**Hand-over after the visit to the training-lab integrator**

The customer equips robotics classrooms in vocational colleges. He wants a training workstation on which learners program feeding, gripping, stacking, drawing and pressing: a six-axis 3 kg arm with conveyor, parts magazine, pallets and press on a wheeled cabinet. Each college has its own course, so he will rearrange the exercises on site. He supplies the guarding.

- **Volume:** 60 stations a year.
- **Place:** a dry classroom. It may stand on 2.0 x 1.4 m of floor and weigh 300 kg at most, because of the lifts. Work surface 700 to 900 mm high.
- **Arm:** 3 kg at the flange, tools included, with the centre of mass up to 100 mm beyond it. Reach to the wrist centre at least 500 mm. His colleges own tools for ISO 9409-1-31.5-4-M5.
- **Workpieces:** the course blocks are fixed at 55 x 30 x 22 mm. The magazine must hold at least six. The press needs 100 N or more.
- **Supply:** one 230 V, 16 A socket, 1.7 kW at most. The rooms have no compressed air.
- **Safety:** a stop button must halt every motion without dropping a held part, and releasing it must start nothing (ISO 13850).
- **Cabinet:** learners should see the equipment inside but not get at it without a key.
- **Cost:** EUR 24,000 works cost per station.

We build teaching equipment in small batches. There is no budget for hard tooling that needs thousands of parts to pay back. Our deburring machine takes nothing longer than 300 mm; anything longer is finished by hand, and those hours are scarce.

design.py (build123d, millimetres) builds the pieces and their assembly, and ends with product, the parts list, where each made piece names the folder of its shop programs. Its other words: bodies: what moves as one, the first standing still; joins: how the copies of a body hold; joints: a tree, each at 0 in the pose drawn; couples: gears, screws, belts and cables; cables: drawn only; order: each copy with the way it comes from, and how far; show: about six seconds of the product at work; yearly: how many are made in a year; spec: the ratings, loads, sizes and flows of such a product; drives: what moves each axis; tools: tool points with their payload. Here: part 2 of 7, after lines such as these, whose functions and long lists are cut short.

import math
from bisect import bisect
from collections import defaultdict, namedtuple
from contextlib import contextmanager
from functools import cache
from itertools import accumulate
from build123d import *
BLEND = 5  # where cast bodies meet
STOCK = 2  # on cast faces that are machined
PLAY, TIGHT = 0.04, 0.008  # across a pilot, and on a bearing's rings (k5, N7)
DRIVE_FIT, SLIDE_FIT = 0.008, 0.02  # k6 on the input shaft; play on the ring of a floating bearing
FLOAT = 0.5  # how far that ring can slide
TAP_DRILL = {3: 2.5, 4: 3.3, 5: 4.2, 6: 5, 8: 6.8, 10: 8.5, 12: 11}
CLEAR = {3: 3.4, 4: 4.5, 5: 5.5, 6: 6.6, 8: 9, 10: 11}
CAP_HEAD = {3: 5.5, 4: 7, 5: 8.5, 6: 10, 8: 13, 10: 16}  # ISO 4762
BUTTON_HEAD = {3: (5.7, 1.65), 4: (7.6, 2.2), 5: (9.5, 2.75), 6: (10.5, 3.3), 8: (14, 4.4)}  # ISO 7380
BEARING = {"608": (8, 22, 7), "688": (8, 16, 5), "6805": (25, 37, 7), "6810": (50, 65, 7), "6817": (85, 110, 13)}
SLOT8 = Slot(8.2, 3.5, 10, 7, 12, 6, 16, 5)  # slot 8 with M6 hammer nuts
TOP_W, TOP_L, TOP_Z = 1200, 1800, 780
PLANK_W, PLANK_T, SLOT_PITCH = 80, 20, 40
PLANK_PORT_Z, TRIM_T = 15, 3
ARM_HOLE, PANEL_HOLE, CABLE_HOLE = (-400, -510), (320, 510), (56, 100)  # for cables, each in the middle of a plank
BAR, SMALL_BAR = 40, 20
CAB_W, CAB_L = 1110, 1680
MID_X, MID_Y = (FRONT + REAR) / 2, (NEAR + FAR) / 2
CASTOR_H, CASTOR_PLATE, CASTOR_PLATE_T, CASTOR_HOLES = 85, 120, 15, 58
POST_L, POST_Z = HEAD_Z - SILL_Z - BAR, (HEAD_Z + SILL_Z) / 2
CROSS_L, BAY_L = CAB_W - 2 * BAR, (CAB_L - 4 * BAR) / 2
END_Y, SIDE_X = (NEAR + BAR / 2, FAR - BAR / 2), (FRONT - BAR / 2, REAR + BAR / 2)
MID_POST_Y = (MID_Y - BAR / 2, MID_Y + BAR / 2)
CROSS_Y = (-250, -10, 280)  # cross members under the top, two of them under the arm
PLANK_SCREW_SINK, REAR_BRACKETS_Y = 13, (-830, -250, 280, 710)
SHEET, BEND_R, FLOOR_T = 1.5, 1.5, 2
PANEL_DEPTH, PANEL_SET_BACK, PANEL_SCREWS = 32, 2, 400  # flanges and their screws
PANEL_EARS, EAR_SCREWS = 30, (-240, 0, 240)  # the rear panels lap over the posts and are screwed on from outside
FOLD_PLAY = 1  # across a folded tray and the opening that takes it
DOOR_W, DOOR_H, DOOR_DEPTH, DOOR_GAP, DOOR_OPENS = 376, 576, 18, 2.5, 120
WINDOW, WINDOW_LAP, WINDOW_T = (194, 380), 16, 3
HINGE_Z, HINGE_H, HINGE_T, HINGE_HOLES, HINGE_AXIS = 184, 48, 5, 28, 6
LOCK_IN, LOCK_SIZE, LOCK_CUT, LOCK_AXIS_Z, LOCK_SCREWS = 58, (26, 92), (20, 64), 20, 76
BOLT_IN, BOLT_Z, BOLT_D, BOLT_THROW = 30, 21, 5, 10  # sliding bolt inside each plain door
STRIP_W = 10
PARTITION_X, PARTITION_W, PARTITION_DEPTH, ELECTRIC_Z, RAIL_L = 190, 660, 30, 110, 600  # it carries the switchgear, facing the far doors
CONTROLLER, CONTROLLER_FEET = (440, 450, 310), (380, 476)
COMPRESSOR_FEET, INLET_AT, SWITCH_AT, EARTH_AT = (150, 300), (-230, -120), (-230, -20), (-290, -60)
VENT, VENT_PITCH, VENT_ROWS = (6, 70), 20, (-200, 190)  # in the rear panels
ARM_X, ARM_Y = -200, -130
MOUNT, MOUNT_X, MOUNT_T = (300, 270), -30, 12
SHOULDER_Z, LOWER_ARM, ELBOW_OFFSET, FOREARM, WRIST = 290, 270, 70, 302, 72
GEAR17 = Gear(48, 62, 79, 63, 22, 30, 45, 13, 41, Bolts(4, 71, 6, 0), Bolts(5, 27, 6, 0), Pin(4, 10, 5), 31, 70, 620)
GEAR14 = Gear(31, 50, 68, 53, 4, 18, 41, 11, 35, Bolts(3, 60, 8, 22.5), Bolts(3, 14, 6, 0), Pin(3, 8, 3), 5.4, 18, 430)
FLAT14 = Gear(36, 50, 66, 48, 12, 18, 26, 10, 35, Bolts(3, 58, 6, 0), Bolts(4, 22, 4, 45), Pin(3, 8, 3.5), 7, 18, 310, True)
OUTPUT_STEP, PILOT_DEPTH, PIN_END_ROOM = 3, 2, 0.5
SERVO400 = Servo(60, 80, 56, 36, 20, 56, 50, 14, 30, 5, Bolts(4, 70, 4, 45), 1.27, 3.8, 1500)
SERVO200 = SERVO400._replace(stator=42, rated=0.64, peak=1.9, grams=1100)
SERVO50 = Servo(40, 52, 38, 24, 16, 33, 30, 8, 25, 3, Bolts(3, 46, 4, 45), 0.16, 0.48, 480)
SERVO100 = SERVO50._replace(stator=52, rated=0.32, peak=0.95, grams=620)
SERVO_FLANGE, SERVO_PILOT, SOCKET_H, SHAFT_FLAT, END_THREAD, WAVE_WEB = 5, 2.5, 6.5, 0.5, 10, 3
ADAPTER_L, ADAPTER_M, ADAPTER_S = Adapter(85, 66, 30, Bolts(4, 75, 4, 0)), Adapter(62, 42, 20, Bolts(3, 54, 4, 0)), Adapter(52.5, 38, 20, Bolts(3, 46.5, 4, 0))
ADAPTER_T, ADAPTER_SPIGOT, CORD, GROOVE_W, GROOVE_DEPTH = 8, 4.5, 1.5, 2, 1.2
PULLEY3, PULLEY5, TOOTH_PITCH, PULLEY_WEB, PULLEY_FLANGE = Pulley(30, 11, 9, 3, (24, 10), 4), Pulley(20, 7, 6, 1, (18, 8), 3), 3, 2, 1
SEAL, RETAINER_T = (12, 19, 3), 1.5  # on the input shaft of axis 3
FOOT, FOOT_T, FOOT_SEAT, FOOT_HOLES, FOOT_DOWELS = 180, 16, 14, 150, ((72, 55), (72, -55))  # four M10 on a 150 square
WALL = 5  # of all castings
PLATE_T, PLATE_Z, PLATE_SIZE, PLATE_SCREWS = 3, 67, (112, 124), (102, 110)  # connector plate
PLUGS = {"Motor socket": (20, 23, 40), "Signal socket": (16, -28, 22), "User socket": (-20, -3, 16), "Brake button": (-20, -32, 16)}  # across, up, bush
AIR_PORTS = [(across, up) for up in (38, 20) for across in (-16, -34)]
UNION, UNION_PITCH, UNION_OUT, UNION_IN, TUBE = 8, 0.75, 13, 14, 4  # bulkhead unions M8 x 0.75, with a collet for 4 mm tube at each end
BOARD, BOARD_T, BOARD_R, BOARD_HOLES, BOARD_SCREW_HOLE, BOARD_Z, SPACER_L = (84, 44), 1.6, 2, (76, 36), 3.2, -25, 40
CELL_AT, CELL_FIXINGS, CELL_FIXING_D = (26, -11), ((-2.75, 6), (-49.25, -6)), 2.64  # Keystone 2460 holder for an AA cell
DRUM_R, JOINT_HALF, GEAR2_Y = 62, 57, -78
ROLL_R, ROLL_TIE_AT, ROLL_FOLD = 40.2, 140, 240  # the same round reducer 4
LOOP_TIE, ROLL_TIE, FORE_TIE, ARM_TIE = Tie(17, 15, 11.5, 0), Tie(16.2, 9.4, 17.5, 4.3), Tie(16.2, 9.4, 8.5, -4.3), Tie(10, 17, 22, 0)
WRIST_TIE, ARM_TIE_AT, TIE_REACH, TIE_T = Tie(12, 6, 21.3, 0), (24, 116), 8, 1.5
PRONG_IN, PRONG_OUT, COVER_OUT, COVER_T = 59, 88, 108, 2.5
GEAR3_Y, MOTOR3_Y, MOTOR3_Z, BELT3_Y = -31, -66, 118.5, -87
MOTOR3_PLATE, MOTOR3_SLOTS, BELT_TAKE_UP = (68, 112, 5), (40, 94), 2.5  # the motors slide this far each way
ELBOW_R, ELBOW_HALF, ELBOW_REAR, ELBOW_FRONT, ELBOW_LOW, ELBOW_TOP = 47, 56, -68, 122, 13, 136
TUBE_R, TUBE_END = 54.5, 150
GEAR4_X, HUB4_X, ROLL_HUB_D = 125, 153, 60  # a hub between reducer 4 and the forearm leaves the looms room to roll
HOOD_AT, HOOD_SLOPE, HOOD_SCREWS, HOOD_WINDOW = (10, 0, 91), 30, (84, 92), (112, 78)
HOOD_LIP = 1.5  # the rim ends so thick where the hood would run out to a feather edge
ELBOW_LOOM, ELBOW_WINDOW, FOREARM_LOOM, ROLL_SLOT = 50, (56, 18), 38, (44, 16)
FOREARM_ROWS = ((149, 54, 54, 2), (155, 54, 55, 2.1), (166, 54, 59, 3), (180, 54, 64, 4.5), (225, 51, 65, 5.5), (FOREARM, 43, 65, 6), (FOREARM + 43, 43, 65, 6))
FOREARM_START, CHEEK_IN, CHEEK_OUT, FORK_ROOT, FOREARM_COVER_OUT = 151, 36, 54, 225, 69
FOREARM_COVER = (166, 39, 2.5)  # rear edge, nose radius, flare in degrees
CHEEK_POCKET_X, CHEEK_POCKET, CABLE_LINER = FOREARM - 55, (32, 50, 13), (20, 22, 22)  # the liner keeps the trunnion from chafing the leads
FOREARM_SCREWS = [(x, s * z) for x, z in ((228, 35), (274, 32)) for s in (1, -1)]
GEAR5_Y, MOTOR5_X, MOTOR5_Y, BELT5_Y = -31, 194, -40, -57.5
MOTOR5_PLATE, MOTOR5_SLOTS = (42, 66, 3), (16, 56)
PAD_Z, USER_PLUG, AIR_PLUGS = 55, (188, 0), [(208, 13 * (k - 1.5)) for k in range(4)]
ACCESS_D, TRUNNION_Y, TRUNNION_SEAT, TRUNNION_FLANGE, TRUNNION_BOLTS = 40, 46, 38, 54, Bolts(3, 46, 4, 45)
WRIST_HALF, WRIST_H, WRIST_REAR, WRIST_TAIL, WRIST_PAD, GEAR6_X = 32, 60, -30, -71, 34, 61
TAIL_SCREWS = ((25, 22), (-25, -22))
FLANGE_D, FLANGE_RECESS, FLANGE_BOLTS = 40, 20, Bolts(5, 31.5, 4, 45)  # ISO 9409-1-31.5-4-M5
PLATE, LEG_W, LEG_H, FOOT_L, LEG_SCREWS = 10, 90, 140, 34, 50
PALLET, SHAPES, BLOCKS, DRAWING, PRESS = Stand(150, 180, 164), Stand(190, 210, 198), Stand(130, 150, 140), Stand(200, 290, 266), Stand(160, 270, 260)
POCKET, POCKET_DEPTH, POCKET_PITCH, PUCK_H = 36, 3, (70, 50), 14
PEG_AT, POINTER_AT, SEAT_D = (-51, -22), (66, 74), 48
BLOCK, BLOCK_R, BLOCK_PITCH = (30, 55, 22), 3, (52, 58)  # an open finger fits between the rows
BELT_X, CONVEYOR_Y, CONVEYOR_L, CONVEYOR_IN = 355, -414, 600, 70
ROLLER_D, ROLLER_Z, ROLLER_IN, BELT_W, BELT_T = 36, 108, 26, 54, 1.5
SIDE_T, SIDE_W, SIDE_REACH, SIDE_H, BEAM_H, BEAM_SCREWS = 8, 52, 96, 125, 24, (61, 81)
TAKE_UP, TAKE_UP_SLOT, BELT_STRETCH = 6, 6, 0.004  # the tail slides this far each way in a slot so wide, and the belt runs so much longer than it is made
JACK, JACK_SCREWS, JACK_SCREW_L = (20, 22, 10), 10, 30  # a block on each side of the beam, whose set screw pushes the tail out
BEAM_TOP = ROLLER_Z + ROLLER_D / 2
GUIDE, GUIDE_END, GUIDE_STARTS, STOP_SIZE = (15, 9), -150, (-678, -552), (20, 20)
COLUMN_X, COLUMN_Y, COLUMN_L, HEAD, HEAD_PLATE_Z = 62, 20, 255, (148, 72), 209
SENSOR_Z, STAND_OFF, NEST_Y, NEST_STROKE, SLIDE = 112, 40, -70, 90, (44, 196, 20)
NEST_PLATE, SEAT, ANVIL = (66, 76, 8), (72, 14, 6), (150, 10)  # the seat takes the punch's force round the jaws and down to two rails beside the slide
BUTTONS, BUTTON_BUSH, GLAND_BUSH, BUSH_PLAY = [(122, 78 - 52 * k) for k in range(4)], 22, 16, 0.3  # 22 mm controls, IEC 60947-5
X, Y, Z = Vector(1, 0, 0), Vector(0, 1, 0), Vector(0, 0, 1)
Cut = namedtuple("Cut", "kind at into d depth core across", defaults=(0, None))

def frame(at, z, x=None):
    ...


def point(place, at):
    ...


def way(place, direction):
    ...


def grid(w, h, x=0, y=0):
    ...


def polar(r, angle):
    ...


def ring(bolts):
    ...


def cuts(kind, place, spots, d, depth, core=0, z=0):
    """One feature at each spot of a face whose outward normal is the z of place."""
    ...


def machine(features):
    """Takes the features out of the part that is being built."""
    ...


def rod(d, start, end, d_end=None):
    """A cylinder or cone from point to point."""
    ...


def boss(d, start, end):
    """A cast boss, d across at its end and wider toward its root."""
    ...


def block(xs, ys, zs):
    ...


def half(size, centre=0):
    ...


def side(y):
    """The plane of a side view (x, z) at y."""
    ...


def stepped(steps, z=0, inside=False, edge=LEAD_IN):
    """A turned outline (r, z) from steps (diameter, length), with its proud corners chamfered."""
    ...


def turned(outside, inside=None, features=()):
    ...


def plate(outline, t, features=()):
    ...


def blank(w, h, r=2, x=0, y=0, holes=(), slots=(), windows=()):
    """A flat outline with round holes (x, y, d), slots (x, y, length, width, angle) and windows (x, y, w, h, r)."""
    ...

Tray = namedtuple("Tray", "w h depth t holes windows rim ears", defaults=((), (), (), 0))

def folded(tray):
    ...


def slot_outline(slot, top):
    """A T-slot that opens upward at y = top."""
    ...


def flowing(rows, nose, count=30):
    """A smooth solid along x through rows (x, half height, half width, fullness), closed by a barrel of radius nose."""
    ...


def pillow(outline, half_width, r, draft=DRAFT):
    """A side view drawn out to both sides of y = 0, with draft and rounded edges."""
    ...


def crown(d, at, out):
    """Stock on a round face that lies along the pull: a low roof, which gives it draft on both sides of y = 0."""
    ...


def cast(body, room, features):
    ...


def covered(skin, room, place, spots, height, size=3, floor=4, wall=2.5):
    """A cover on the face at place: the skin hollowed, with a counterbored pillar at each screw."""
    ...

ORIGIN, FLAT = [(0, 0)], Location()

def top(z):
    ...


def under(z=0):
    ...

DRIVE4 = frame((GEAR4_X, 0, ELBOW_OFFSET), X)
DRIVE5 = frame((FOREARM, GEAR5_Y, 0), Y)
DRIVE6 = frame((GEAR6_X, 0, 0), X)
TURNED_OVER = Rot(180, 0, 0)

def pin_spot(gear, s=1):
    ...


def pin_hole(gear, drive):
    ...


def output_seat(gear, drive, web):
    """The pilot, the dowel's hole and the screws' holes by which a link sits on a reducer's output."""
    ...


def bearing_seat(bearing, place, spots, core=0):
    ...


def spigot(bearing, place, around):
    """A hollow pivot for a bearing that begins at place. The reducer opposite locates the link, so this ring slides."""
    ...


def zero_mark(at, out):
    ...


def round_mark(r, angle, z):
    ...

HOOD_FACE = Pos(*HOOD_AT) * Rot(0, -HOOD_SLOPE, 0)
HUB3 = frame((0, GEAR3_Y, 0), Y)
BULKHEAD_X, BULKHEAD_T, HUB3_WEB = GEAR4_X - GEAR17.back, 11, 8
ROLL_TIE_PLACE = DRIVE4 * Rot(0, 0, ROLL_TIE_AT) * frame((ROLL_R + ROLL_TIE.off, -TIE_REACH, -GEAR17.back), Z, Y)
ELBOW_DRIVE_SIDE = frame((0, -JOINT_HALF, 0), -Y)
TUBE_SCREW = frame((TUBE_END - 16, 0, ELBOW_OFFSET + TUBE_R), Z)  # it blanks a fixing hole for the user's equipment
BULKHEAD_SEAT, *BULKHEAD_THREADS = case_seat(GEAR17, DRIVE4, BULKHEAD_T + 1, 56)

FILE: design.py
ELBOW_CUTS = (
    cuts("mill", ELBOW_DRIVE_SIDE, ORIGIN, 2 * ELBOW_R + 6, STOCK + 1, 74, STOCK + 1)
    + cuts("mill", ELBOW_DRIVE_SIDE, ORIGIN, GEAR17.flange + 3, 10, 58) + cuts("mill", ELBOW_DRIVE_SIDE, ORIGIN, GEAR17.body + 4, JOINT_HALF + GEAR3_Y - PILOT_DEPTH)
    + output_seat(GEAR17, HUB3, HUB3_WEB)
    + cuts("spot", HUB3, ORIGIN, 38, 4, z=HUB3_WEB + 4)
    + cuts("mill", DRIVE4, ORIGIN, 2 * TUBE_R + 6, 6, 92, TUBE_END + 6 - GEAR4_X)
    + cuts("mill", DRIVE4, ORIGIN, 2 * (TUBE_R - WALL), TUBE_END - BULKHEAD_X, 56, TUBE_END - GEAR4_X)
    + [BULKHEAD_SEAT])
ELBOW_HOLES = (BULKHEAD_THREADS + cuts("thread", ROLL_TIE_PLACE, ORIGIN, 4, BULKHEAD_T) + cuts("thread", TUBE_SCREW, ORIGIN, 3, WALL + 0.2)
               + zero_mark((-ELBOW_R + 0.3, JOINT_HALF - 4, 0), -X) + zero_mark((TUBE_END - 5, TUBE_R, ELBOW_OFFSET), Y))
ELBOW_PIVOT_CUTS = spigot("6810", frame((0, PRONG_IN, 0), Y), 2 * ELBOW_R + 8)
HOOD_CUTS = (cuts("face", HOOD_FACE, ORIGIN, (200, 2 * ELBOW_HALF + 8), 5, z=5) + cuts("pocket", HOOD_FACE, ORIGIN, HOOD_WINDOW, 7, 14)
             + cuts("tap", HOOD_FACE, grid(*HOOD_SCREWS), 3, 9))


@cache
def elbow_skin(inset=0):
    with BuildSketch() as outline:
        with Locations(((ELBOW_REAR + ELBOW_FRONT) / 2, (ELBOW_LOW + ELBOW_TOP) / 2)):
            Rectangle(ELBOW_FRONT - ELBOW_REAR - 2 * inset, ELBOW_TOP - ELBOW_LOW - 2 * inset)
        front = outline.vertices().group_by(Axis.X)[-1]
        fillet(outline.vertices().group_by(Axis.X)[0], 38 - inset)
        fillet([v for v in outline.vertices() if v.X > front[0].X - 0.1], 24 - inset)
    return pillow(outline.sketch, ELBOW_HALF - inset, 20 - inset)


@cache
def elbow_body():
    with BuildPart() as body:
        add(elbow_skin())
        with BuildSketch(Plane(HOOD_FACE * Plane.YZ.location)):
            Polygon((-70, STOCK - 0.4), (0, STOCK + 1.6), (70, STOCK - 0.4), (70, 90), (-70, 90), align=None)
        extrude(amount=120, both=True, mode=Mode.SUBTRACT)
        add([boss(2 * ELBOW_R - 1, (0, 0, 0), (0, s * (JOINT_HALF + STOCK), 0)) for s in (1, -1)])
        fillet(body.edges(Select.NEW), BLEND)
        add(boss(BEARING["6810"][0] + 10, (0, JOINT_HALF, 0), (0, PRONG_IN + BEARING["6810"][2] + STOCK, 0)))
        add([rod(2 * TUBE_R, (ELBOW_FRONT - 26, 0, ELBOW_OFFSET), (TUBE_END + STOCK, 0, ELBOW_OFFSET)), crown(2 * TUBE_R, (TUBE_END + STOCK, 0, ELBOW_OFFSET), X)])
        fillet([e for e in body.edges(Select.NEW) if e.bounding_box().max.X < TUBE_END], BLEND)
    return body.part


@cache
def elbow_room():
    web, wall = GEAR3_Y + HUB3_WEB + STOCK, WALL - 0.5
    with BuildPart() as room:
        add(elbow_skin(wall))
        add([HOOD_FACE * block(half(300), half(200), (-6, 100)), block((BULKHEAD_X - BULKHEAD_T, BULKHEAD_X + STOCK), half(200), (0, 200))], mode=Mode.SUBTRACT)
        add([rod(2 * ELBOW_R - 2, (0, -JOINT_HALF, 0), (0, web, 0)), *(rod(12, point(HOOD_FACE, (*s, 0)), point(HOOD_FACE, (*s, -15))) for s in grid(*HOOD_SCREWS))], mode=Mode.SUBTRACT)
        add([rod(2 * (ELBOW_R - WALL), (0, web, 0), (0, JOINT_HALF - 7, 0)), rod(40, (0, JOINT_HALF - 7, 0), (0, PRONG_IN + BEARING["6810"][2] + STOCK, 0))])
        add([rod(d, (x0, 0, ELBOW_OFFSET), (x1, 0, ELBOW_OFFSET)) for d, x0, x1 in ((59, BULKHEAD_X - BULKHEAD_T, BULKHEAD_X + STOCK), (2 * (TUBE_R - WALL - STOCK), BULKHEAD_X + STOCK, TUBE_END + 6))])
        with BuildSketch(Plane.YZ.offset(BULKHEAD_X - BULKHEAD_T)):
            with Locations((0, ELBOW_OFFSET + ELBOW_LOOM)):
                SlotOverall(*ELBOW_WINDOW)
        extrude(amount=BULKHEAD_T + STOCK)
        add([rod(GEAR17.flange - 1, (0, -JOINT_HALF - STOCK, 0), (0, -JOINT_HALF + 8, 0)), rod(GEAR17.body, (0, -JOINT_HALF + 8, 0), (0, GEAR3_Y - PILOT_DEPTH - STOCK, 0))])
    return room.part


@cache
def make_elbow_housing():
    return cast(elbow_body(), elbow_room(), ELBOW_CUTS + ELBOW_PIVOT_CUTS + HOOD_CUTS + ELBOW_HOLES)


@cache
def make_elbow_hood():
    above = block(half(300), half(200), (0, 100))
    skin, room = ((HOOD_FACE.inverse() * elbow_skin(inset)) & above for inset in (0, COVER_T))
    rim = extrude(section(skin, Plane.XY.offset(HOOD_LIP)), amount=100, both=True)
    return covered(skin & rim, room, FLAT, grid(*HOOD_SCREWS), 70, wall=3)


HUB4, HUB4_WEB = frame((HUB4_X, 0, 0), X), 8
FORE_TIE_PLACE = HUB4 * Rot(0, 0, ROLL_TIE_AT) * frame((ROLL_R - FORE_TIE.off, -TIE_REACH, -PILOT_DEPTH), -Z, Y)
CHEEKS = (frame((0, -CHEEK_OUT, 0), -Y), frame((0, CHEEK_OUT, 0), Y))
MOTOR5_SEAT = frame((MOTOR5_X, MOTOR5_Y, 0), -Y)
TRUNNION_FACE = frame((FOREARM, TRUNNION_Y, 0), Y)
SEAT5_Y = GEAR5_Y - FLAT14.front
FOREARM_CUTS = (
    cuts("mill", frame((FOREARM_START, 0, 0), -X), ORIGIN, 2 * TUBE_R + 10, 6, z=6)
    + output_seat(GEAR17, HUB4, HUB4_WEB)
    + cuts("pocket", HUB4 * TURNED_OVER, [(0, -FOREARM_LOOM)], ROLL_SLOT, HUB4_WEB + 5, 7.5, PILOT_DEPTH)
    + cuts("tap", FORE_TIE_PLACE, ORIGIN, 4, 6.5)
    + cuts("spot", frame((FORK_ROOT + 1, 0, 0), X), ORIGIN, ACCESS_D, FORK_ROOT + 1 - HUB4_X - HUB4_WEB)
    + [c for face in CHEEKS for c in cuts("face", face, [(FOREARM - 52, 0)], (200, 116), STOCK + 1, z=STOCK + 1)
       + cuts("tap", face, FOREARM_SCREWS, 3, 9) + cuts("pocket", face, [(CHEEK_POCKET_X, 0)], CHEEK_POCKET[:2], CHEEK_POCKET[2], 7)]
    + cuts("pocket", MOTOR5_SEAT, ORIGIN, (MOTOR5_PLATE[0] + 6, MOTOR5_PLATE[1] + 3), CHEEK_OUT + MOTOR5_Y, 9, CHEEK_OUT + MOTOR5_Y)
    + cuts("tap", MOTOR5_SEAT, grid(*MOTOR5_SLOTS), 3, 7)
    + cuts("mill", CHEEKS[0], [(FOREARM, 0)], FLAT14.flange + 1, CHEEK_OUT + SEAT5_Y, 42)
    + cuts("seat", DRIVE5 * TURNED_OVER, ORIGIN, FLAT14.body + PLAY, -SEAT5_Y - CHEEK_IN + 1, 42, FLAT14.front)
    + cuts("thread", DRIVE5 * TURNED_OVER, ring(FLAT14.bolts), 3, -SEAT5_Y - CHEEK_IN, z=FLAT14.front)
    + cuts("mill", CHEEKS[1], [(FOREARM, 0)], TRUNNION_FLANGE + 8, CHEEK_OUT - TRUNNION_Y, 30)
    + cuts("seat", TRUNNION_FACE, ORIGIN, TRUNNION_SEAT, TRUNNION_Y - CHEEK_IN + 1, 30)
    + cuts("thread", TRUNNION_FACE, ring(TRUNNION_BOLTS), 3, TRUNNION_Y - CHEEK_IN)
    + cuts("face", top(PAD_Z + 5), [(MOTOR5_X + 2, 0)], (50, 66), 5)
    + cuts("thread", top(PAD_Z), [USER_PLUG], 12, 14) + cuts("thread", top(PAD_Z), AIR_PLUGS, UNION, 16, UNION_PITCH))
WRIST_TIE_PLACE = frame((CHEEK_POCKET_X, CHEEK_OUT - CHEEK_POCKET[2], 2), Y)
FOREARM_HOLES = (cuts("thread", WRIST_TIE_PLACE, ORIGIN, 4, CHEEK_OUT - CHEEK_POCKET[2] - CHEEK_IN)
                 + zero_mark((FOREARM_START + 7, CHEEK_OUT, 0), Y) + zero_mark((FOREARM, CHEEK_IN + 4, FOREARM_ROWS[-1][1] - 1.5), Z))


@cache
def forearm_body():
    start = FOREARM_ROWS[0]
    with BuildSketch() as pad:
        with Locations((MOTOR5_X + 2, PAD_Z - 6)):
            RectangleRounded(42, 2 * (6 + STOCK + 1), 5)
    with BuildPart() as body:
        add(flowing(FOREARM_ROWS, FOREARM_ROWS[-1][1]))
        add(block((0, 400), half(2 * (CHEEK_OUT + STOCK)), half(200)), mode=Mode.INTERSECT)
        add([pillow(pad.sketch, 28, 3), crown(2 * start[1] - 5, (start[0], 0, 0), -X)])
    return body.part


@cache
def forearm_room():
    rear, front, out = HUB4_X + HUB4_WEB + STOCK, FORK_ROOT - WALL, CHEEK_OUT + STOCK
    with BuildPart() as room:
        add(rod(96, (rear, 0, 0), (front, 0, 0), 91))
        add(block((rear, front), (-28, 42), half(100)), mode=Mode.INTERSECT)
        for y, high in ((-out, 47), (out, 60)):
            with BuildSketch(side(0)):
                with Locations((MOTOR5_X, 0)):
                    RectangleRounded(45, high, 6)
            extrude(amount=-y)
    return room.part


@cache
def forearm_fork():
    """The gap between the cheeks, and the two cored bores that open from it."""
    with BuildPart() as room:
        add(block((FORK_ROOT, FOREARM + 50), half(2 * CHEEK_IN), half(116)))
        fillet(room.edges().filter_by(Axis.Z).group_by(Axis.X)[0], 4)
        add([rod(45, (FOREARM, 0, 0), (FOREARM, -CHEEK_OUT - STOCK, 0)), rod(33, (FOREARM, 0, 0), (FOREARM, CHEEK_OUT + STOCK, 0))])
    return room.part


@cache
def make_forearm():
    return cast(forearm_body(), [forearm_room(), forearm_fork()], FOREARM_CUTS + FOREARM_HOLES)


@cache
def make_forearm_cover():
    rear, nose, flare = FOREARM_COVER

    def dome(inset):
        x, z = polar(nose - inset, 90 - flare)
        wide = z + (FOREARM + x - rear - inset) * math.tan(math.radians(flare))
        with BuildPart() as body:
            with BuildSketch() as outline:
                with BuildLine():
                    arc = ThreePointArc((FOREARM + x, -z), (FOREARM + nose - inset, 0), (FOREARM + x, z))
                    Polyline(arc @ 1, (rear + inset, wide), (rear + inset, -wide), arc @ 0)
                make_face()
                fillet(outline.vertices().group_by(Axis.X)[0], 22 - inset)
            extrude(amount=FOREARM_COVER_OUT - CHEEK_OUT - inset, dir=Z, taper=12)
            fillet(body.faces().sort_by(Axis.Z)[-1].edges(), 10 - inset)
        return body.part

    return covered(dome(0), dome(COVER_T - 0.5), FLAT, FOREARM_SCREWS, FOREARM_COVER_OUT - CHEEK_OUT)


HUB5, HUB5_WEB = frame((0, GEAR5_Y, 0), Y), 4.5  # its screws' seat lies as deep as the bore for reducer 6, so each head bears all round
WRIST_NOSE = GEAR6_X - GEAR14.back
WRIST_BACK, WRIST_PIVOT = frame((WRIST_REAR, 0, 0), -X), frame((0, WRIST_PAD, 0), Y)
WRIST_CUTS = (
    cuts("mill", DRIVE6, ORIGIN, GEAR14.flange + 6, 5, 46, 5 - GEAR14.back)
    + cuts("seat", DRIVE6, ORIGIN, GEAR14.spigot + PLAY, WRIST_NOSE - 6, 46, -GEAR14.back)
    + cuts("tap", DRIVE6, ring(GEAR14.bolts), 3, 8, z=-GEAR14.back)
    + cuts("face", WRIST_BACK, ORIGIN, (2 * WRIST_HALF + 6, WRIST_H + 6), 5, z=5) + cuts("tap", WRIST_BACK, TAIL_SCREWS, 3, 9)
    + cuts("mill", HUB5 * TURNED_OVER, ORIGIN, 56, 4, z=PILOT_DEPTH + 4) + output_seat(FLAT14, HUB5, HUB5_WEB)
    + cuts("mill", WRIST_PIVOT, ORIGIN, 52, 3, z=3) + cuts("spot", WRIST_PIVOT, ORIGIN, 33, WRIST_PAD - GEAR5_Y - HUB5_WEB)
    + cuts("seat", WRIST_PIVOT, ORIGIN, BEARING["6805"][1] + SLIDE_FIT, 13, 32))  # right through the wall, as this ring slides
WRIST_HOLES = zero_mark((0, WRIST_HALF - 7, WRIST_H / 2 - 0.6), Z) + zero_mark((WRIST_NOSE - 5, GEAR14.flange / 2, 0), Y)


@cache
def wrist_body():
    with BuildPart() as body:
        add(pillow(blank(WRIST_NOSE - 4 - WRIST_REAR + 4, WRIST_H, 7, (WRIST_NOSE - 4 + WRIST_REAR - 4) / 2), WRIST_HALF, 4))
        add([rod(GEAR14.flange, (24, 0, 0), (WRIST_NOSE + STOCK, 0, 0)), crown(GEAR14.flange, (24, 0, 0), -X), crown(GEAR14.flange, (WRIST_NOSE + STOCK, 0, 0), X)])
        add([boss(45, (0, s * (WRIST_HALF - 1), 0), (0, y, 0)) for s, y in ((1, WRIST_PAD + STOCK), (-1, GEAR5_Y - PILOT_DEPTH - STOCK))])
    return body.part


@cache
def wrist_room():
    with BuildPart() as room:
        with BuildSketch(Plane.YZ.offset(WRIST_REAR - 5)):
            with Locations((1.5, 0)):
                RectangleRounded(49, 48, 13)
        extrude(amount=13 - WRIST_REAR)
        add(rod(49, (8, 0, 0), (WRIST_NOSE + 5, 0, 0)))
    return room.part


@cache
def make_wrist_body():
    return cast(wrist_body(), wrist_room(), WRIST_CUTS + WRIST_HOLES)


@cache
def make_wrist_cover():
    def dome(inset):
        with BuildPart() as body:
            with BuildSketch():
                RectangleRounded(2 * WRIST_HALF - 2 * inset, WRIST_H - 1 - 2 * inset, 9 - inset)
            extrude(amount=WRIST_REAR - WRIST_TAIL - inset, taper=2)
            fillet(body.faces().sort_by(Axis.Z)[-1].edges(), 7 - inset)
        return body.part

    return covered(dome(0), dome(COVER_T - 0.5), FLAT, TAIL_SCREWS, WRIST_REAR - WRIST_TAIL)


# ================================================================ the arm's turned and flat pieces
def adapter_outside(adapter):
    return stepped([(adapter.d, ADAPTER_T), (adapter.spigot - PLAY, ADAPTER_SPIGOT)], -ADAPTER_T, edge=0.4)


def adapter_groove(adapter):
    """The O-ring's groove: its diameter, and where it starts and ends."""
    return adapter.spigot - 2 * GROOVE_DEPTH, 1, 1 + GROOVE_W


def adapter_inside(adapter, servo):
    return stepped([(servo.pilot + PLAY, SERVO_PILOT + 0.5), (adapter.bore, ADAPTER_T + ADAPTER_SPIGOT - SERVO_PILOT - 0.5)], -ADAPTER_T, True)


def adapter_cuts(adapter, servo=None):
    return cuts("drill", under(-ADAPTER_T), ring(adapter.bolts), CLEAR[adapter.bolts.size], ADAPTER_T) + (cuts("thread", under(-ADAPTER_T), ring(servo.bolts), servo.bolts.size, ADAPTER_T) if servo else [])


def grooved(adapter, inside, features):
    d, start, end = adapter_groove(adapter)
    outside, r = adapter_outside(adapter), (adapter.spigot - PLAY) / 2
    return turned([*outside[:-2], (r, start), (d / 2, start), (d / 2, end), (r, end), *outside[-2:]], inside, features)


@cache
def make_large_adapter():
    return grooved(ADAPTER_L, adapter_inside(ADAPTER_L, SERVO400), adapter_cuts(ADAPTER_L, SERVO400))


@cache
def make_medium_adapter():
    return grooved(ADAPTER_M, adapter_inside(ADAPTER_M, SERVO100), adapter_cuts(ADAPTER_M, SERVO100))


@cache
def make_small_adapter():
    return grooved(ADAPTER_S, adapter_inside(ADAPTER_S, SERVO50), adapter_cuts(ADAPTER_S, SERVO50))


# The input shaft of axis 3 is located by a 608 in the cap, and its tip slides in a 688 in the reducer's output ring
INPUT_D, CAP_BEARING_D, CAP_BEARING_L = BEARING["608"]
CAP_SHOULDER = ADAPTER_T + ADAPTER_SPIGOT - CAP_BEARING_L - SEAL[2]
CAP_INSIDE = stepped([(CAP_BEARING_D - TIGHT, CAP_BEARING_L), (15, CAP_SHOULDER), (SEAL[1], SEAL[2])], -ADAPTER_T, True, 0.3)


@cache
def make_bearing_cap():
    return grooved(ADAPTER_M, CAP_INSIDE, adapter_cuts(ADAPTER_M))


def bearing_retainer_outline():
    with BuildSketch() as flat:
        Circle(ADAPTER_M.d / 2)
        Circle(CAP_BEARING_D / 2 - 2, mode=Mode.SUBTRACT)
        with Locations(*ring(ADAPTER_M.bolts)):
            Circle(CLEAR[ADAPTER_M.bolts.size] / 2, mode=Mode.SUBTRACT)
    return flat.sketch


@cache
def make_bearing_retainer():
    return plate(bearing_retainer_outline(), RETAINER_T)


def pulley_seat(pulley):
    """Where the shaft ends, and where its end screw's head bears, from the inner edge of the belt's track."""
    head = pulley.track + PULLEY_FLANGE - BUTTON_HEAD[pulley.screw][1] - 0.3
    return head - PULLEY_WEB - FLOAT, head


INPUT_OUT, INPUT_COLLAR = PULLEY3.boss + pulley_seat(PULLEY3)[0], CAP_SHOULDER + SEAL[2] + 0.5
INPUT_IN = GEAR17.length - ADAPTER_SPIGOT - 0.5 - GEAR17.race + BEARING["688"][2] - FLOAT
INPUT_OUTSIDE = stepped([(INPUT_D - DRIVE_FIT, INPUT_OUT), (INPUT_D + DRIVE_FIT, CAP_BEARING_L), (SEAL[0], INPUT_COLLAR), (INPUT_D - SLIDE_FIT, INPUT_IN)], -ADAPTER_T - INPUT_OUT, edge=0.3)
INPUT_FLAT, WAVE_SCREW_Z = frame((INPUT_D / 2, 0, 0), X, Z), ADAPTER_SPIGOT + 11
INPUT_CUTS = (cuts("pocket", INPUT_FLAT, [(-ADAPTER_T - 8, 0)], (16, 16), SHAFT_FLAT, 3.5) + cuts("pocket", INPUT_FLAT, [(WAVE_SCREW_Z, 0)], (8, 16), SHAFT_FLAT, 3.5)
              + cuts("tap", under(INPUT_OUTSIDE[0][1]), ORIGIN, PULLEY3.screw, END_THREAD))


@cache
def make_input_shaft():
    return turned(INPUT_OUTSIDE, None, INPUT_CUTS)


ROLL_HUB_L = HUB4_X - GEAR4_X
ROLL_PIN = GEAR17.pin._replace(seat=GEAR17.pin.length - GEAR17.pin.seat + PIN_END_ROOM)  # the hub's second dowel, which clocks the forearm
ROLL_HUB_OUTSIDE = stepped([(ROLL_HUB_D, ROLL_HUB_L - 0.5), (GEAR17.hub, PILOT_DEPTH + 0.5)], -PILOT_DEPTH)
ROLL_HUB_INSIDE = stepped([(GEAR17.hub + PLAY, PILOT_DEPTH), (17, ROLL_HUB_L)], -PILOT_DEPTH, True)
ROLL_HUB_CUTS = (cuts("drill", top(ROLL_HUB_L), ring(GEAR17.output), CLEAR[GEAR17.output.size], ROLL_HUB_L) + pin_hole(GEAR17, FLAT)
                 + cuts("ream", top(ROLL_HUB_L), pin_spot(GEAR17), ROLL_PIN.d, ROLL_PIN.seat))


@cache
def make_roll_hub():
    return turned(ROLL_HUB_OUTSIDE, ROLL_HUB_INSIDE, ROLL_HUB_CUTS)


TRUNNION_T = 4
TRUNNION_OUTSIDE = stepped([(BEARING["6805"][0] + TIGHT, BEARING["6805"][2]), (28, 1.5), (TRUNNION_SEAT - PLAY, TRUNNION_Y - WRIST_PAD - 1.5), (TRUNNION_FLANGE, TRUNNION_T)], WRIST_PAD - BEARING["6805"][2] - TRUNNION_Y, edge=0.4)
TRUNNION_INSIDE = stepped([(CABLE_LINER[1], TRUNNION_T - TRUNNION_OUTSIDE[0][1])], TRUNNION_OUTSIDE[0][1], True, 0.4)
TRUNNION_CUTS = cuts("drill", top(TRUNNION_T), ring(TRUNNION_BOLTS), CLEAR[3], TRUNNION_T)


@cache
def make_trunnion():
    return turned(TRUNNION_OUTSIDE, TRUNNION_INSIDE, TRUNNION_CUTS)


FLANGE_T, FLANGE_WEB = WRIST - GEAR6_X, 4
FLANGE_DOWEL = [(FLANGE_BOLTS.circle / 2, 0)]
FLANGE_OUTSIDE = stepped([(FLANGE_D, FLANGE_T + PILOT_DEPTH)], -PILOT_DEPTH)
FLANGE_INSIDE = stepped([(GEAR14.hub + PLAY, PILOT_DEPTH), (8, FLANGE_WEB), (FLANGE_RECESS, FLANGE_T - FLANGE_WEB)], -PILOT_DEPTH, True, 0.3)
FLANGE_CUTS = (cuts("drill", top(FLANGE_WEB), ring(GEAR14.output), CLEAR[3], FLANGE_WEB) + cuts("tap", top(FLANGE_T), ring(FLANGE_BOLTS), 5, 7.5)
               + cuts("ream", top(FLANGE_T), FLANGE_DOWEL, 5, 6) + pin_hole(GEAR14, FLAT) + round_mark(FLANGE_D / 2, -90, FLANGE_WEB))


@cache
def make_tool_flange():
    return turned(FLANGE_OUTSIDE, FLANGE_INSIDE, FLANGE_CUTS)


def motor_plate_outline(servo, size, slots, screw, angle):
    return blank(*size[:2], 8, holes=[(0, 0, servo.pilot + 0.3)], slots=[(*s, CLEAR[screw] + 2 * BELT_TAKE_UP, CLEAR[screw], angle) for s in grid(*slots)])


MOTOR3_CUTS = cuts("thread", top(MOTOR3_PLATE[2]), ring(SERVO200.bolts), 4, MOTOR3_PLATE[2])
MOTOR5_CUTS = cuts("thread", top(MOTOR5_PLATE[2]), ring(SERVO50.bolts), 3, MOTOR5_PLATE[2])


def elbow_motor_plate_outline():
    return motor_plate_outline(SERVO200, MOTOR3_PLATE, MOTOR3_SLOTS, 4, 90)


def wrist_motor_plate_outline():
    return motor_plate_outline(SERVO50, MOTOR5_PLATE, MOTOR5_SLOTS, 3, 0)


@cache
def make_elbow_motor_plate():
    return plate(elbow_motor_plate_outline(), MOTOR3_PLATE[2], MOTOR3_CUTS)


@cache
def make_wrist_motor_plate():
    return plate(wrist_motor_plate_outline(), MOTOR5_PLATE[2], MOTOR5_CUTS)


BOARD_SPOTS = grid(*BOARD_HOLES, 0, BOARD_Z)
CONNECTOR_CUTS = cuts("thread", top(PLATE_T), AIR_PORTS, UNION, PLATE_T, UNION_PITCH)


def connector_plate_outline():
    return blank(*PLATE_SIZE, 4, holes=[*((x, y, d + BUSH_PLAY) for x, y, d in PLUGS.values()), *((*s, CLEAR[4]) for s in grid(*PLATE_SCREWS)), *((*s, CLEAR[3]) for s in BOARD_SPOTS)])


@cache
def make_connector_plate():
    return plate(connector_plate_outline(), PLATE_T, CONNECTOR_CUTS)


@cache
def make_encoder_board():
    holes = [*((*s, BOARD_SCREW_HOLE) for s in grid(*BOARD_HOLES)), *((CELL_AT[0] + x, CELL_AT[1] + y, CELL_FIXING_D) for x, y in CELL_FIXINGS)]
    return plate(blank(*BOARD, BOARD_R, holes=holes), BOARD_T)


MOUNT_SCREWS = [(x * SLOT_PITCH, y - ARM_Y) for x in (-2.5, -0.5, 0.5, 2.5) for y in CROSS_Y[:2]]

MOUNT_CUTS = (cuts("thread", top(MOUNT_T), grid(FOOT_HOLES, FOOT_HOLES), 10, MOUNT_T) + cuts("ream", top(MOUNT_T), FOOT_DOWELS, 6, 6)
              + cuts("drill", top(MOUNT_T), MOUNT_SCREWS, CLEAR[6], MOUNT_T))


def mounting_plate_outline():
    return blank(*MOUNT, 8, MOUNT_X)


@cache
def make_mounting_plate():
    return plate(mounting_plate_outline(), MOUNT_T, MOUNT_CUTS)


# ================================================================ frame and top
def bar_outline(size, slot):
    """A square slotted extrusion; its corner radii are chamfers."""
    edge = size / 2
    quarter = [(edge - 1, edge), *slot_outline(slot, edge)[4::-1], *slot_outline(slot, edge)[:4:-1], (1 - edge, edge)]
    return [tuple(Vector(*p).rotate(Axis.Z, 90 * k))[:2] for k in range(4) for p in quarter]


def bar_hollows(size):
    """An eight-sided screw port in the middle, and a square hollow in each corner of the large size."""
    corners = [[(x + a, y + b) for a, b in ((-2.8, -2.8), (2.8, -2.8), (2.8, 2.8), (-2.8, 2.8))] for x, y in grid(size - 9.6, size - 9.6)]
    return [[polar(TAP_DRILL[8 if size == BAR else 5] / 2 - 0.2, 45 * k + 22.5) for k in range(8)], *corners * (size == BAR)]


def plank_outline():
    slots = [(x + s * SLOT_PITCH / 2, y) for s in (1, -1) for x, y in slot_outline(SLOT8, PLANK_T)[4::-1] + slot_outline(SLOT8, PLANK_T)[:4:-1]]
    return [(-PLANK_W / 2, 0), (PLANK_W / 2, 0), (PLANK_W / 2, PLANK_T), *slots, (-PLANK_W / 2, PLANK_T)]


def plank_hollows():
    edge = [(25, 2), (38, 2), (38, 18), (32, 18), (32, 12), (25, 5)]
    return [edge, [(-x, y) for x, y in edge[::-1]], [(-15, 2), (15, 2), (15, 5), (9, 11), (-9, 11), (-15, 5)]]


def extruded(outline, hollows, length, features=()):
    """A length of extrusion along z, centred on the origin."""
    with BuildPart() as piece:
        with BuildSketch():
            Polygon(*outline, align=None)
            for hollow in hollows:
                Polygon(*hollow, align=None, mode=Mode.SUBTRACT)
        extrude(amount=length / 2, both=True)
        if features:
            machine(features)
    return piece.part


def tapped_ends(length, size=8, depth=20, at=(0, 0)):
    return cuts("tap", top(length / 2), [at], size, depth) + cuts("tap", under(-length / 2), [(at[0], -at[1])], size, depth)


def crosswise(kind, face, spots, d, depth, size=BAR):
    """Features on a bar's face (+x, -x, +y or -y) at places along it."""
    return [Cut(kind, face * size / 2 + Z * z, -face, d, depth, 0, Z) for z in spots]


def key_holes(face, spots):
    """Holes through a bar for the key that tightens a joining screw."""
    return crosswise("drill", face, spots, 6, BAR - SLOT8.depth + 1)


PLANK_X = [(k - 7) * PLANK_W for k in range(15)]
PLANK_SCREW_X = [x + math.copysign(SLOT_PITCH / 2, MID_X - x) for x in PLANK_X]
ARM_PLANK_X = [x for x in PLANK_SCREW_X if abs(x - ARM_X) < 2 * PLANK_W]


def plank_screw_holes(spots):
    return crosswise("mill", -Y, spots, 11, PLANK_SCREW_SINK) + crosswise("drill", -Y, spots, CLEAR[6], BAR)


# Rails lie with their y upward. Each is (length, features).
BARS = {
    "Post": (POST_L, tapped_ends(POST_L)),
    "Sill": (CAB_L, key_holes(-Y, [y - MID_Y for y in (*END_Y, *MID_POST_Y)]) + key_holes(X, [0])),
    "Floor rail": (CROSS_L, tapped_ends(CROSS_L)),
    "Top end rail": (CAB_W, key_holes(Y, [x - MID_X for x in SIDE_X]) + plank_screw_holes([x - MID_X for x in PLANK_SCREW_X[1:]])),
    "Top side rail": (CAB_L - 2 * BAR, tapped_ends(CAB_L - 2 * BAR) + key_holes(Y, [y - MID_Y for y in MID_POST_Y]) + key_holes(X, [y - MID_Y for y in CROSS_Y])),
    "Cross member": (CROSS_L, tapped_ends(CROSS_L) + plank_screw_holes([x - MID_X for x in ARM_PLANK_X])),
}
BARS["Sill"][1].extend(key_holes(X, [y - MID_Y for y in END_Y]))
BARS["Top end rail"][1].extend(key_holes(X, [x - MID_X for x in SIDE_X]))


def frame_bar(name):
    return extruded(bar_outline(BAR, SLOT8), bar_hollows(BAR), *BARS[name])


@cache
def make_post():
    return frame_bar("Post")


@cache
def make_sill():
    return frame_bar("Sill")


@cache
def make_floor_rail():
    return frame_bar("Floor rail")


@cache
def make_top_end_rail():
    return frame_bar("Top end rail")


@cache
def make_top_side_rail():
    return frame_bar("Top side rail")


@cache
def make_cross_member():
    return frame_bar("Cross member")


PLANK_L = TOP_L - 2 * TRIM_T


def plank_cuts(*places):
    """A thread in each end for the trim, and one under each slot at these places along the table."""
    return tapped_ends(PLANK_L, 4, 10, (0, PLANK_PORT_Z)) + [Cut("thread", Vector(s * SLOT_PITCH / 2, 0, -y), Y, 6, PLANK_T - SLOT8.depth, 0, Z) for s in (1, -1) for y in places]


PLANK_CUTS, REAR_PLANK_CUTS = plank_cuts(*END_Y, *CROSS_Y), plank_cuts(*REAR_BRACKETS_Y)


def cable_hole(place):
    return [Cut("pocket", Vector(0, PLANK_T, -place[1]), -Y, CABLE_HOLE, PLANK_T + 0.5, 12, X)]


@cache
def make_plank():
    return extruded(plank_outline(), plank_hollows(), PLANK_L, PLANK_CUTS)


@cache
def make_rear_plank():
    return extruded(plank_outline(), plank_hollows(), PLANK_L, REAR_PLANK_CUTS)


@cache
def make_arm_cable_plank():
    return extruded(plank_outline(), plank_hollows(), PLANK_L, PLANK_CUTS + cable_hole(ARM_HOLE))


@cache
def make_panel_cable_plank():
    return extruded(plank_outline(), plank_hollows(), PLANK_L, PLANK_CUTS + cable_hole(PANEL_HOLE))


TRIM_SCREWS = [(x, PLANK_PORT_Z - PLANK_T / 2) for x in PLANK_X[::2]]


def edge_trim_outline():
    return blank(TOP_W, PLANK_T, 1, holes=[(*s, CLEAR[4]) for s in TRIM_SCREWS])


@cache
def make_edge_trim():
    return plate(edge_trim_outline(), TRIM_T)


def strip_outline():
    """A cover strip that clips into slot 8: a cap and two barbed legs."""
    out, lip = SLOT8.mouth / 2 - 0.05, SLOT8.lip + 0.05
    right = [(STRIP_W / 2, 0.9), (STRIP_W / 2, 0), (out, 0), (out, -lip), (out + 0.45, -lip), (out - 0.2, -lip - 1.6), (out - 1, -lip - 1.6), (out - 1, -0.2)]
    return right[::-1] + [(-x, y) for x, y in right]


STRIPS = {"Sill strip": CAB_L - 2, "Side rail strip": CAB_L - 2 * BAR - 2, "End rail strip": CAB_W - 2, "Floor rail strip": CROSS_L - 2, "Post strip": POST_L - 2,
          "Hinge strip": 2 * HINGE_Z - HINGE_H - 2, "Short strip": POST_L / 2 - HINGE_Z - HINGE_H / 2 - 2}


def slot_strip(name):
    return extruded(strip_outline(), [], STRIPS[name])


@cache
def make_sill_strip():
    return slot_strip("Sill strip")


@cache
def make_side_rail_strip():
    return slot_strip("Side rail strip")


@cache
def make_end_rail_strip():
    return slot_strip("End rail strip")


@cache
def make_floor_rail_strip():
    return slot_strip("Floor rail strip")


@cache
def make_post_strip():
    return slot_strip("Post strip")


@cache
def make_hinge_strip():
    return slot_strip("Hinge strip")


@cache
def make_short_strip():
    return slot_strip("Short strip")


CASTOR_SCREWS = [(a - CASTOR_PLATE / 2, b - CASTOR_PLATE / 2) for a, b in ((BAR / 2, CASTOR_PLATE - 12), (CASTOR_PLATE - 12, BAR / 2))]
CASTOR_CUTS = cuts("thread", top(CASTOR_PLATE_T), grid(CASTOR_HOLES, CASTOR_HOLES), 6, CASTOR_PLATE_T)


def castor_plate_outline():
    return blank(CASTOR_PLATE, CASTOR_PLATE, 3)


CASTOR_CUTS += cuts("drill", top(CASTOR_PLATE_T), CASTOR_SCREWS, CLEAR[6], CASTOR_PLATE_T)


@cache
def make_castor_plate():
    return plate(castor_plate_outline(), CASTOR_PLATE_T, CASTOR_CUTS)


# ================================================================ panels and doors
EARTH_STUD = 4  # clinched into every sheet that can be touched


def earthed(tray, height):
    return tray._replace(rim=[*tray.rim, (0, 0, height, EARTH_STUD)])


END_PANEL = earthed(Tray(CROSS_L - FOLD_PLAY, POST_L - FOLD_PLAY, PANEL_DEPTH, SHEET,
                         rim=[(turn, s * PANEL_SCREWS / 2, BAR / 2 - PANEL_SET_BACK, CLEAR[6]) for turn in (0, 2) for s in (1, -1)]), PANEL_DEPTH / 2)
EAR_SPOTS = [(s * (BAY_L + BAR) / 2, y) for s in (1, -1) for y in EAR_SCREWS]
REAR_PANEL = Tray(BAY_L, POST_L - FOLD_PLAY, PANEL_DEPTH, SHEET, [*((*s, BUTTON_BUSH + BUSH_PLAY) for s in (INLET_AT, SWITCH_AT)), *((*s, CLEAR[6]) for s in (EARTH_AT, *EAR_SPOTS))],
                  [(VENT_PITCH * k, y, *VENT, 2.5) for k in range(-7, 8) for y in VENT_ROWS], ears=PANEL_EARS)
FLOOR_L = (CAB_L - 3 * BAR) / 2
FLOOR_Y = [MID_Y + s * (FLOOR_L + BAR) / 2 for s in (-1, 1)]
CONTROLLER_AT, COMPRESSOR_AT, FLOOR_EARTH = (-150, 0), (290, 0), (440, 0)
PARTITION_FEET = [(PARTITION_X + PARTITION_DEPTH / 2 - MID_X, s * PANEL_SCREWS / 2) for s in (1, -1)]
FLOOR_HOLES = grid(*CONTROLLER_FEET, *CONTROLLER_AT) + grid(*COMPRESSOR_FEET, *COMPRESSOR_AT) + PARTITION_FEET
FLOOR = Tray(CROSS_L - FOLD_PLAY, FLOOR_L - FOLD_PLAY, PANEL_DEPTH + 2, FLOOR_T, [*((*s, CLEAR[6]) for s in FLOOR_HOLES), (*FLOOR_EARTH, EARTH_STUD)],
             rim=[(turn, s * PANEL_SCREWS / 2, BAR / 2, CLEAR[6]) for turn in range(4) for s in (1, -1)])
RAIL_SCREWS = [(s * (RAIL_L / 2 - 12), 0) for s in (1, -1)]
PARTITION = earthed(Tray(PARTITION_W, POST_L - FOLD_PLAY, PARTITION_DEPTH, SHEET, [(x, ELECTRIC_Z, CLEAR[4]) for x, _ in RAIL_SCREWS],
                         rim=[(1, FLOOR_Y[1] - CROSS_Y[2], PARTITION_DEPTH / 2, CLEAR[6]), *((3, y, PARTITION_DEPTH / 2, CLEAR[6]) for _, y in PARTITION_FEET)]), PARTITION_DEPTH / 2)
WINDOW_STUDS = grid(WINDOW[0] + WINDOW_LAP, WINDOW[1] - 40)
HINGE_X = DOOR_W / 2 + DOOR_GAP / 2  # the hinge line, from the door's middle
HINGE_SPAN = BAR / 2 + DOOR_GAP / 2
HINGE_SPOTS = [(HINGE_X - HINGE_SPAN, s * HINGE_Z + t * HINGE_HOLES / 2) for s in (1, -1) for t in (1, -1)]
DOOR = earthed(Tray(DOOR_W, DOOR_H, DOOR_DEPTH, SHEET, [*((*s, 3) for s in WINDOW_STUDS), *((*s, CLEAR[6]) for s in HINGE_SPOTS)], [(0, 0, *WINDOW, 2)]), DOOR_DEPTH - 7)
LOCK_X, LOCK_SPOTS = LOCK_IN - DOOR_W / 2, [(0, s * LOCK_SCREWS / 2) for s in (1, -1)]
BOLT_AT = (BOLT_IN - DOOR_W / 2, 26 - DOOR_H / 2)
BOLT_STUDS = [(BOLT_AT[0] + s * 12, BOLT_AT[1]) for s in (1, -1)]
BOLT_DOOR = DOOR._replace(holes=[*DOOR.holes, *((*s, 3) for s in BOLT_STUDS)])
LOCK_DOOR = DOOR._replace(holes=[*DOOR.holes, *((LOCK_X, y, CLEAR[3]) for _, y in LOCK_SPOTS)], windows=[*DOOR.windows, (LOCK_X, 0, *LOCK_CUT, 3)])


@cache
def make_end_panel():
    return folded(END_PANEL)


@cache
def make_rear_panel():
    return folded(REAR_PANEL)


@cache
def make_floor_tray():
    return folded(FLOOR)


@cache
def make_door():
    return folded(BOLT_DOOR)


@cache
def make_lock_door():
    return folded(LOCK_DOOR)


def window_outline():
    return blank(WINDOW[0] + 2 * WINDOW_LAP - 2, WINDOW[1] + WINDOW_LAP, 4, holes=[(*s, 4) for s in WINDOW_STUDS])


@cache
def make_window():
    return plate(window_outline(), WINDOW_T)


@cache
def make_electrical_plate():
    return folded(PARTITION)


# ================================================================ stands
def edge_taps(at, out, spots, size, t, depth=10):
    """Tapped holes in the middle of a plate's edge; the edge faces out, at that distance from the origin."""
    along = X if abs(out.Y) else Y
    return [Cut("tap", out * at + along * s + Z * t / 2, -out, size, depth, 0, Z) for s in spots]


def sunk(t, spots, size):
    """Counterbored holes that leave half the plate under each head."""
    return cuts("spot", top(t), spots, CAP_HEAD[size] + 1, t / 2) + cuts("drill", top(t), spots, CLEAR[size], t)


def pair(pitch):
    return -pitch / 2, pitch / 2


LEG_CUTS = edge_taps(LEG_H, Y, pair(LEG_SCREWS), 4, PLATE) + sunk(PLATE, [(x, PLATE / 2) for x in pair(LEG_SCREWS)], 4)


def stand_leg_outline():
    return blank(LEG_W, LEG_H, 0, 0, LEG_H / 2, holes=[(0, 74, 52)], windows=[(0, 116, 58, 18, 3), (0, 28, 58, 22, 3)])


@cache
def make_stand_leg():
    return plate(stand_leg_outline(), PLATE, LEG_CUTS)


FOOT_CUTS = edge_taps(0, -Y, pair(LEG_SCREWS), 4, PLATE, 8)
FOOT_SLOT_Y, FOOT_SLOT = 23, (28, 7.5)


def foot_bar_outline():
    return blank(LEG_W, FOOT_L, 0, 0, FOOT_L / 2, slots=[(x, FOOT_SLOT_Y, *FOOT_SLOT, 0) for x in pair(SLOT_PITCH)])


@cache
def make_foot_bar():
    return plate(foot_bar_outline(), PLATE, FOOT_CUTS)


def stand_cuts(stand):
    return sunk(PLATE, grid(LEG_SCREWS, stand.legs - PLATE), 4)


def stand_outline(stand):
    return blank(stand.w, stand.l, 2)


POCKETS = [(x, k * POCKET_PITCH[1]) for x in pair(POCKET_PITCH[0]) for k in (-1, 0, 1)]
PALLET_CUTS = stand_cuts(PALLET) + cuts("mill", top(PLATE), POCKETS, POCKET + 0.5, POCKET_DEPTH)
SHAPES_CUTS = (stand_cuts(SHAPES) + cuts("mill", top(PLATE), [PEG_AT, POINTER_AT], SEAT_D + 0.5, POCKET_DEPTH)
               + cuts("pocket", top(PLATE), [(48, -48), (40, 10)], (BLOCK[1] + 1, BLOCK[0] + 1), POCKET_DEPTH, BLOCK_R + 0.5) + cuts("mill", top(PLATE), [(-45, 50)], POCKET + 0.5, POCKET_DEPTH))  # round corners in the pockets
BLOCK_SPOTS = grid(*BLOCK_PITCH)
BLOCKS_CUTS = stand_cuts(BLOCKS) + cuts("pocket", top(PLATE), [(x, 0) for x in pair(BLOCK_PITCH[0])], (BLOCK[0] + 1, BLOCK_PITCH[1] + BLOCK[1] + 1), 1, BLOCK_R + 0.5)
DRAWING_CUTS = stand_cuts(DRAWING)
COLUMN_SPOTS = [(s * COLUMN_X, COLUMN_Y) for s in (1, -1)]
SLIDE_Y = NEST_Y + NEST_STROKE / 2
SLIDE_SCREWS = [(0, SLIDE_Y + y) for y in pair(SLIDE[1] - 14)]
ANVIL_X, ANVIL_SCREWS = (NEST_PLATE[0] - ANVIL[1]) / 2 + 1, 100
ANVIL_SPOTS = grid(2 * ANVIL_X, ANVIL_SCREWS, 0, SLIDE_Y)
PRESS_CUTS = (stand_cuts(PRESS) + cuts("drill", top(PLATE), COLUMN_SPOTS, CLEAR[5], PLATE) + cuts("thread", top(PLATE), SLIDE_SCREWS, 5, PLATE)
              + cuts("drill", top(PLATE), [(42, -40)], 16, PLATE) + cuts("drill", top(PLATE), ANVIL_SPOTS, CLEAR[4], PLATE))


@cache
def make_pallet():
    return plate(stand_outline(PALLET), PLATE, PALLET_CUTS)


@cache
def make_shape_plate():
    return plate(stand_outline(SHAPES), PLATE, SHAPES_CUTS)


@cache
def make_block_plate():
    return plate(stand_outline(BLOCKS), PLATE, BLOCKS_CUTS)


@cache
def make_drawing_plate():
    return plate(stand_outline(DRAWING), PLATE, DRAWING_CUTS)


@cache
def make_press_plate():
    return plate(stand_outline(PRESS), PLATE, PRESS_CUTS)


PUCK_OUTSIDE = stepped([(POCKET, POCKET_DEPTH), (20, PUCK_H - POCKET_DEPTH)])
PEG_OUTSIDE = stepped([(SEAT_D, 8), (19, 40)])
POINTER_OUTSIDE = [*stepped([(SEAT_D, 8), (17, 44)])[:-2], (8.5, 52), (0.8, 74)]


@cache
def make_puck():
    return turned(PUCK_OUTSIDE)


@cache
def make_peg():
    return turned(PEG_OUTSIDE)


@cache
def make_pointer():
    return turned(POINTER_OUTSIDE)


def work_block_outline():
    return blank(*BLOCK[:2], BLOCK_R)


@cache
def make_work_block():
    return plate(work_block_outline(), BLOCK[2])


# ================================================================ conveyor and magazine
BEAM_SPOTS = [(x, BEAM_TOP - BEAM_H / 2) for x in BEAM_SCREWS]


def conveyor_leg_outline(tail=False):
    """x runs inward from the conveyor's end, y upward."""
    low, mid = SIDE_H - 41, SIDE_H - 62
    with BuildSketch() as flat:
        with BuildLine():
            top_edge = Polyline((SIDE_W, mid), (SIDE_W, 0), (0, 0), (0, SIDE_H), (SIDE_REACH, SIDE_H), (SIDE_REACH, low), (SIDE_W + low - mid, low))
            RadiusArc(top_edge @ 1, top_edge @ 0, mid - low)
        make_face()
        fillet(flat.vertices().group_by(Axis.X)[0].sort_by(Axis.Y)[-1], 8)
        with Locations(*[(SIDE_W / 2, 26 + 19 * k) for k in range(4)]):
            SlotOverall(34, 8, rotation=35, mode=Mode.SUBTRACT)
        if tail:
            with Locations((sum(BEAM_SCREWS) / 2, BEAM_SPOTS[0][1])):
                SlotCenterToCenter(BEAM_SCREWS[1] - BEAM_SCREWS[0] + 2 * TAKE_UP, TAKE_UP_SLOT, mode=Mode.SUBTRACT)  # the belt is tensioned in this slot
    return flat.sketch


CONVEYOR_FOOT_SCREWS = [(SIDE_W / 2 + x, PLATE / 2) for x in pair(32)]
LEG_SINK = 3


def conveyor_leg_cuts(left, tail):
    """The bearing's seat on the inner face; on the outer one, counterbores for the screws into the foot and, at the head, into the beam."""
    inner, outer = (under(), top(SIDE_T)) if left else (top(SIDE_T), under())
    seen = lambda face, spots: [(x, y * way(face, Y).Y) for x, y in spots]
    features = bearing_seat("608", inner, seen(inner, [(ROLLER_IN, ROLLER_Z)])) + cuts("drill", top(SIDE_T), [(ROLLER_IN, ROLLER_Z)], 14, SIDE_T)
    for spots, size, d in [(CONVEYOR_FOOT_SCREWS, 4, 8), *[(BEAM_SPOTS, 5, 11)] * (not tail)]:
        features += cuts("spot", outer, seen(outer, spots), d, LEG_SINK) + cuts("drill", top(SIDE_T), spots, CLEAR[size], SIDE_T)
    return features


LEFT_LEG_CUTS, RIGHT_LEG_CUTS, LEFT_TAIL_CUTS, RIGHT_TAIL_CUTS = (conveyor_leg_cuts(left, tail) for tail in (False, True) for left in (True, False))


@cache
def make_left_conveyor_leg():
    return plate(conveyor_leg_outline(), SIDE_T, LEFT_LEG_CUTS)


@cache
def make_right_conveyor_leg():
    return plate(conveyor_leg_outline(), SIDE_T, RIGHT_LEG_CUTS)


@cache
def make_left_tail_leg():
    return plate(conveyor_leg_outline(True), SIDE_T, LEFT_TAIL_CUTS)


@cache
def make_right_tail_leg():
    return plate(conveyor_leg_outline(True), SIDE_T, RIGHT_TAIL_CUTS)


JACK_IN = SIDE_REACH + TAKE_UP + 1 + JACK[0] / 2  # the block's middle, from the conveyor's end
JACK_SPOTS = [(x, 4) for x in pair(JACK_SCREWS)]
JACK_FACE = frame((-JACK[0] / 2, ROLLER_Z - BEAM_TOP + BEAM_H / 2, JACK[2] / 2), -X)  # the set screw pushes at the height of the roller's axis
JACK_CUTS = cuts("drill", top(JACK[2]), JACK_SPOTS, CLEAR[4], JACK[2]) + cuts("thread", JACK_FACE, ORIGIN, 5, JACK[0])


def jack_block_outline():
    return blank(*JACK[:2], 1)


@cache
def make_jack_block():
    return plate(jack_block_outline(), JACK[2], JACK_CUTS)


def nearest_slot(x):
    return SLOT_PITCH * (math.floor(x / SLOT_PITCH) + 0.5)


CONVEYOR_BOLTS = [(nearest_slot(BELT_X + x) - BELT_X, 0) for x in pair(SLOT_PITCH)]
CONVEYOR_FOOT_CUTS = ([c for out in (X, -X) for c in edge_taps(CONVEYOR_IN / 2, out, [x - SIDE_W / 2 for x, _ in CONVEYOR_FOOT_SCREWS], 4, PLATE)]
                      + cuts("drill", top(PLATE), CONVEYOR_BOLTS, CLEAR[6], PLATE))


def conveyor_foot_outline():
    return blank(CONVEYOR_IN, SIDE_W, 0)


@cache
def make_conveyor_foot():
    return plate(conveyor_foot_outline(), PLATE, CONVEYOR_FOOT_CUTS)


BEAM_L, GUIDE_X = CONVEYOR_L - 2 * (ROLLER_IN + ROLLER_D / 2 + TAKE_UP + 2), CONVEYOR_IN / 2 - 4
GUIDE_SCREWS = [(start + 38, GUIDE_END - 28) for start in GUIDE_STARTS]
BEAM_CUTS = ([Cut("thread", Vector(s * CONVEYOR_IN / 2, 0, t * (CONVEYOR_L / 2 - z)), -X * s, 5, 9, 0, Z) for s in (1, -1) for t in (1, -1) for z in BEAM_SCREWS]
             + [Cut("thread", Vector(s * CONVEYOR_IN / 2, y, JACK_IN + x - CONVEYOR_L / 2), -X * s, 4, 9, 0, Z) for s in (1, -1) for x, y in JACK_SPOTS]
             + [Cut("tap", Vector(s * GUIDE_X, BEAM_H / 2, CONVEYOR_Y - y), -Y, 3, 6, 0, Z) for s, ys in zip((1, -1), GUIDE_SCREWS) for y in ys])


def beam_outline():
    return [(s * CONVEYOR_IN / 2, t * BEAM_H / 2) for s, t in ((-1, -1), (1, -1), (1, 1), (-1, 1))]


def beam_hollows():
    return [[(s * x, t * (BEAM_H / 2 - 4)) for x, t in ((2, -1), (CONVEYOR_IN / 2 - 9, -1), (CONVEYOR_IN / 2 - 9, 1), (2, 1))[::s]] for s in (1, -1)]


@cache
def make_conveyor_beam():
    return extruded(beam_outline(), beam_hollows(), BEAM_L, BEAM_CUTS)
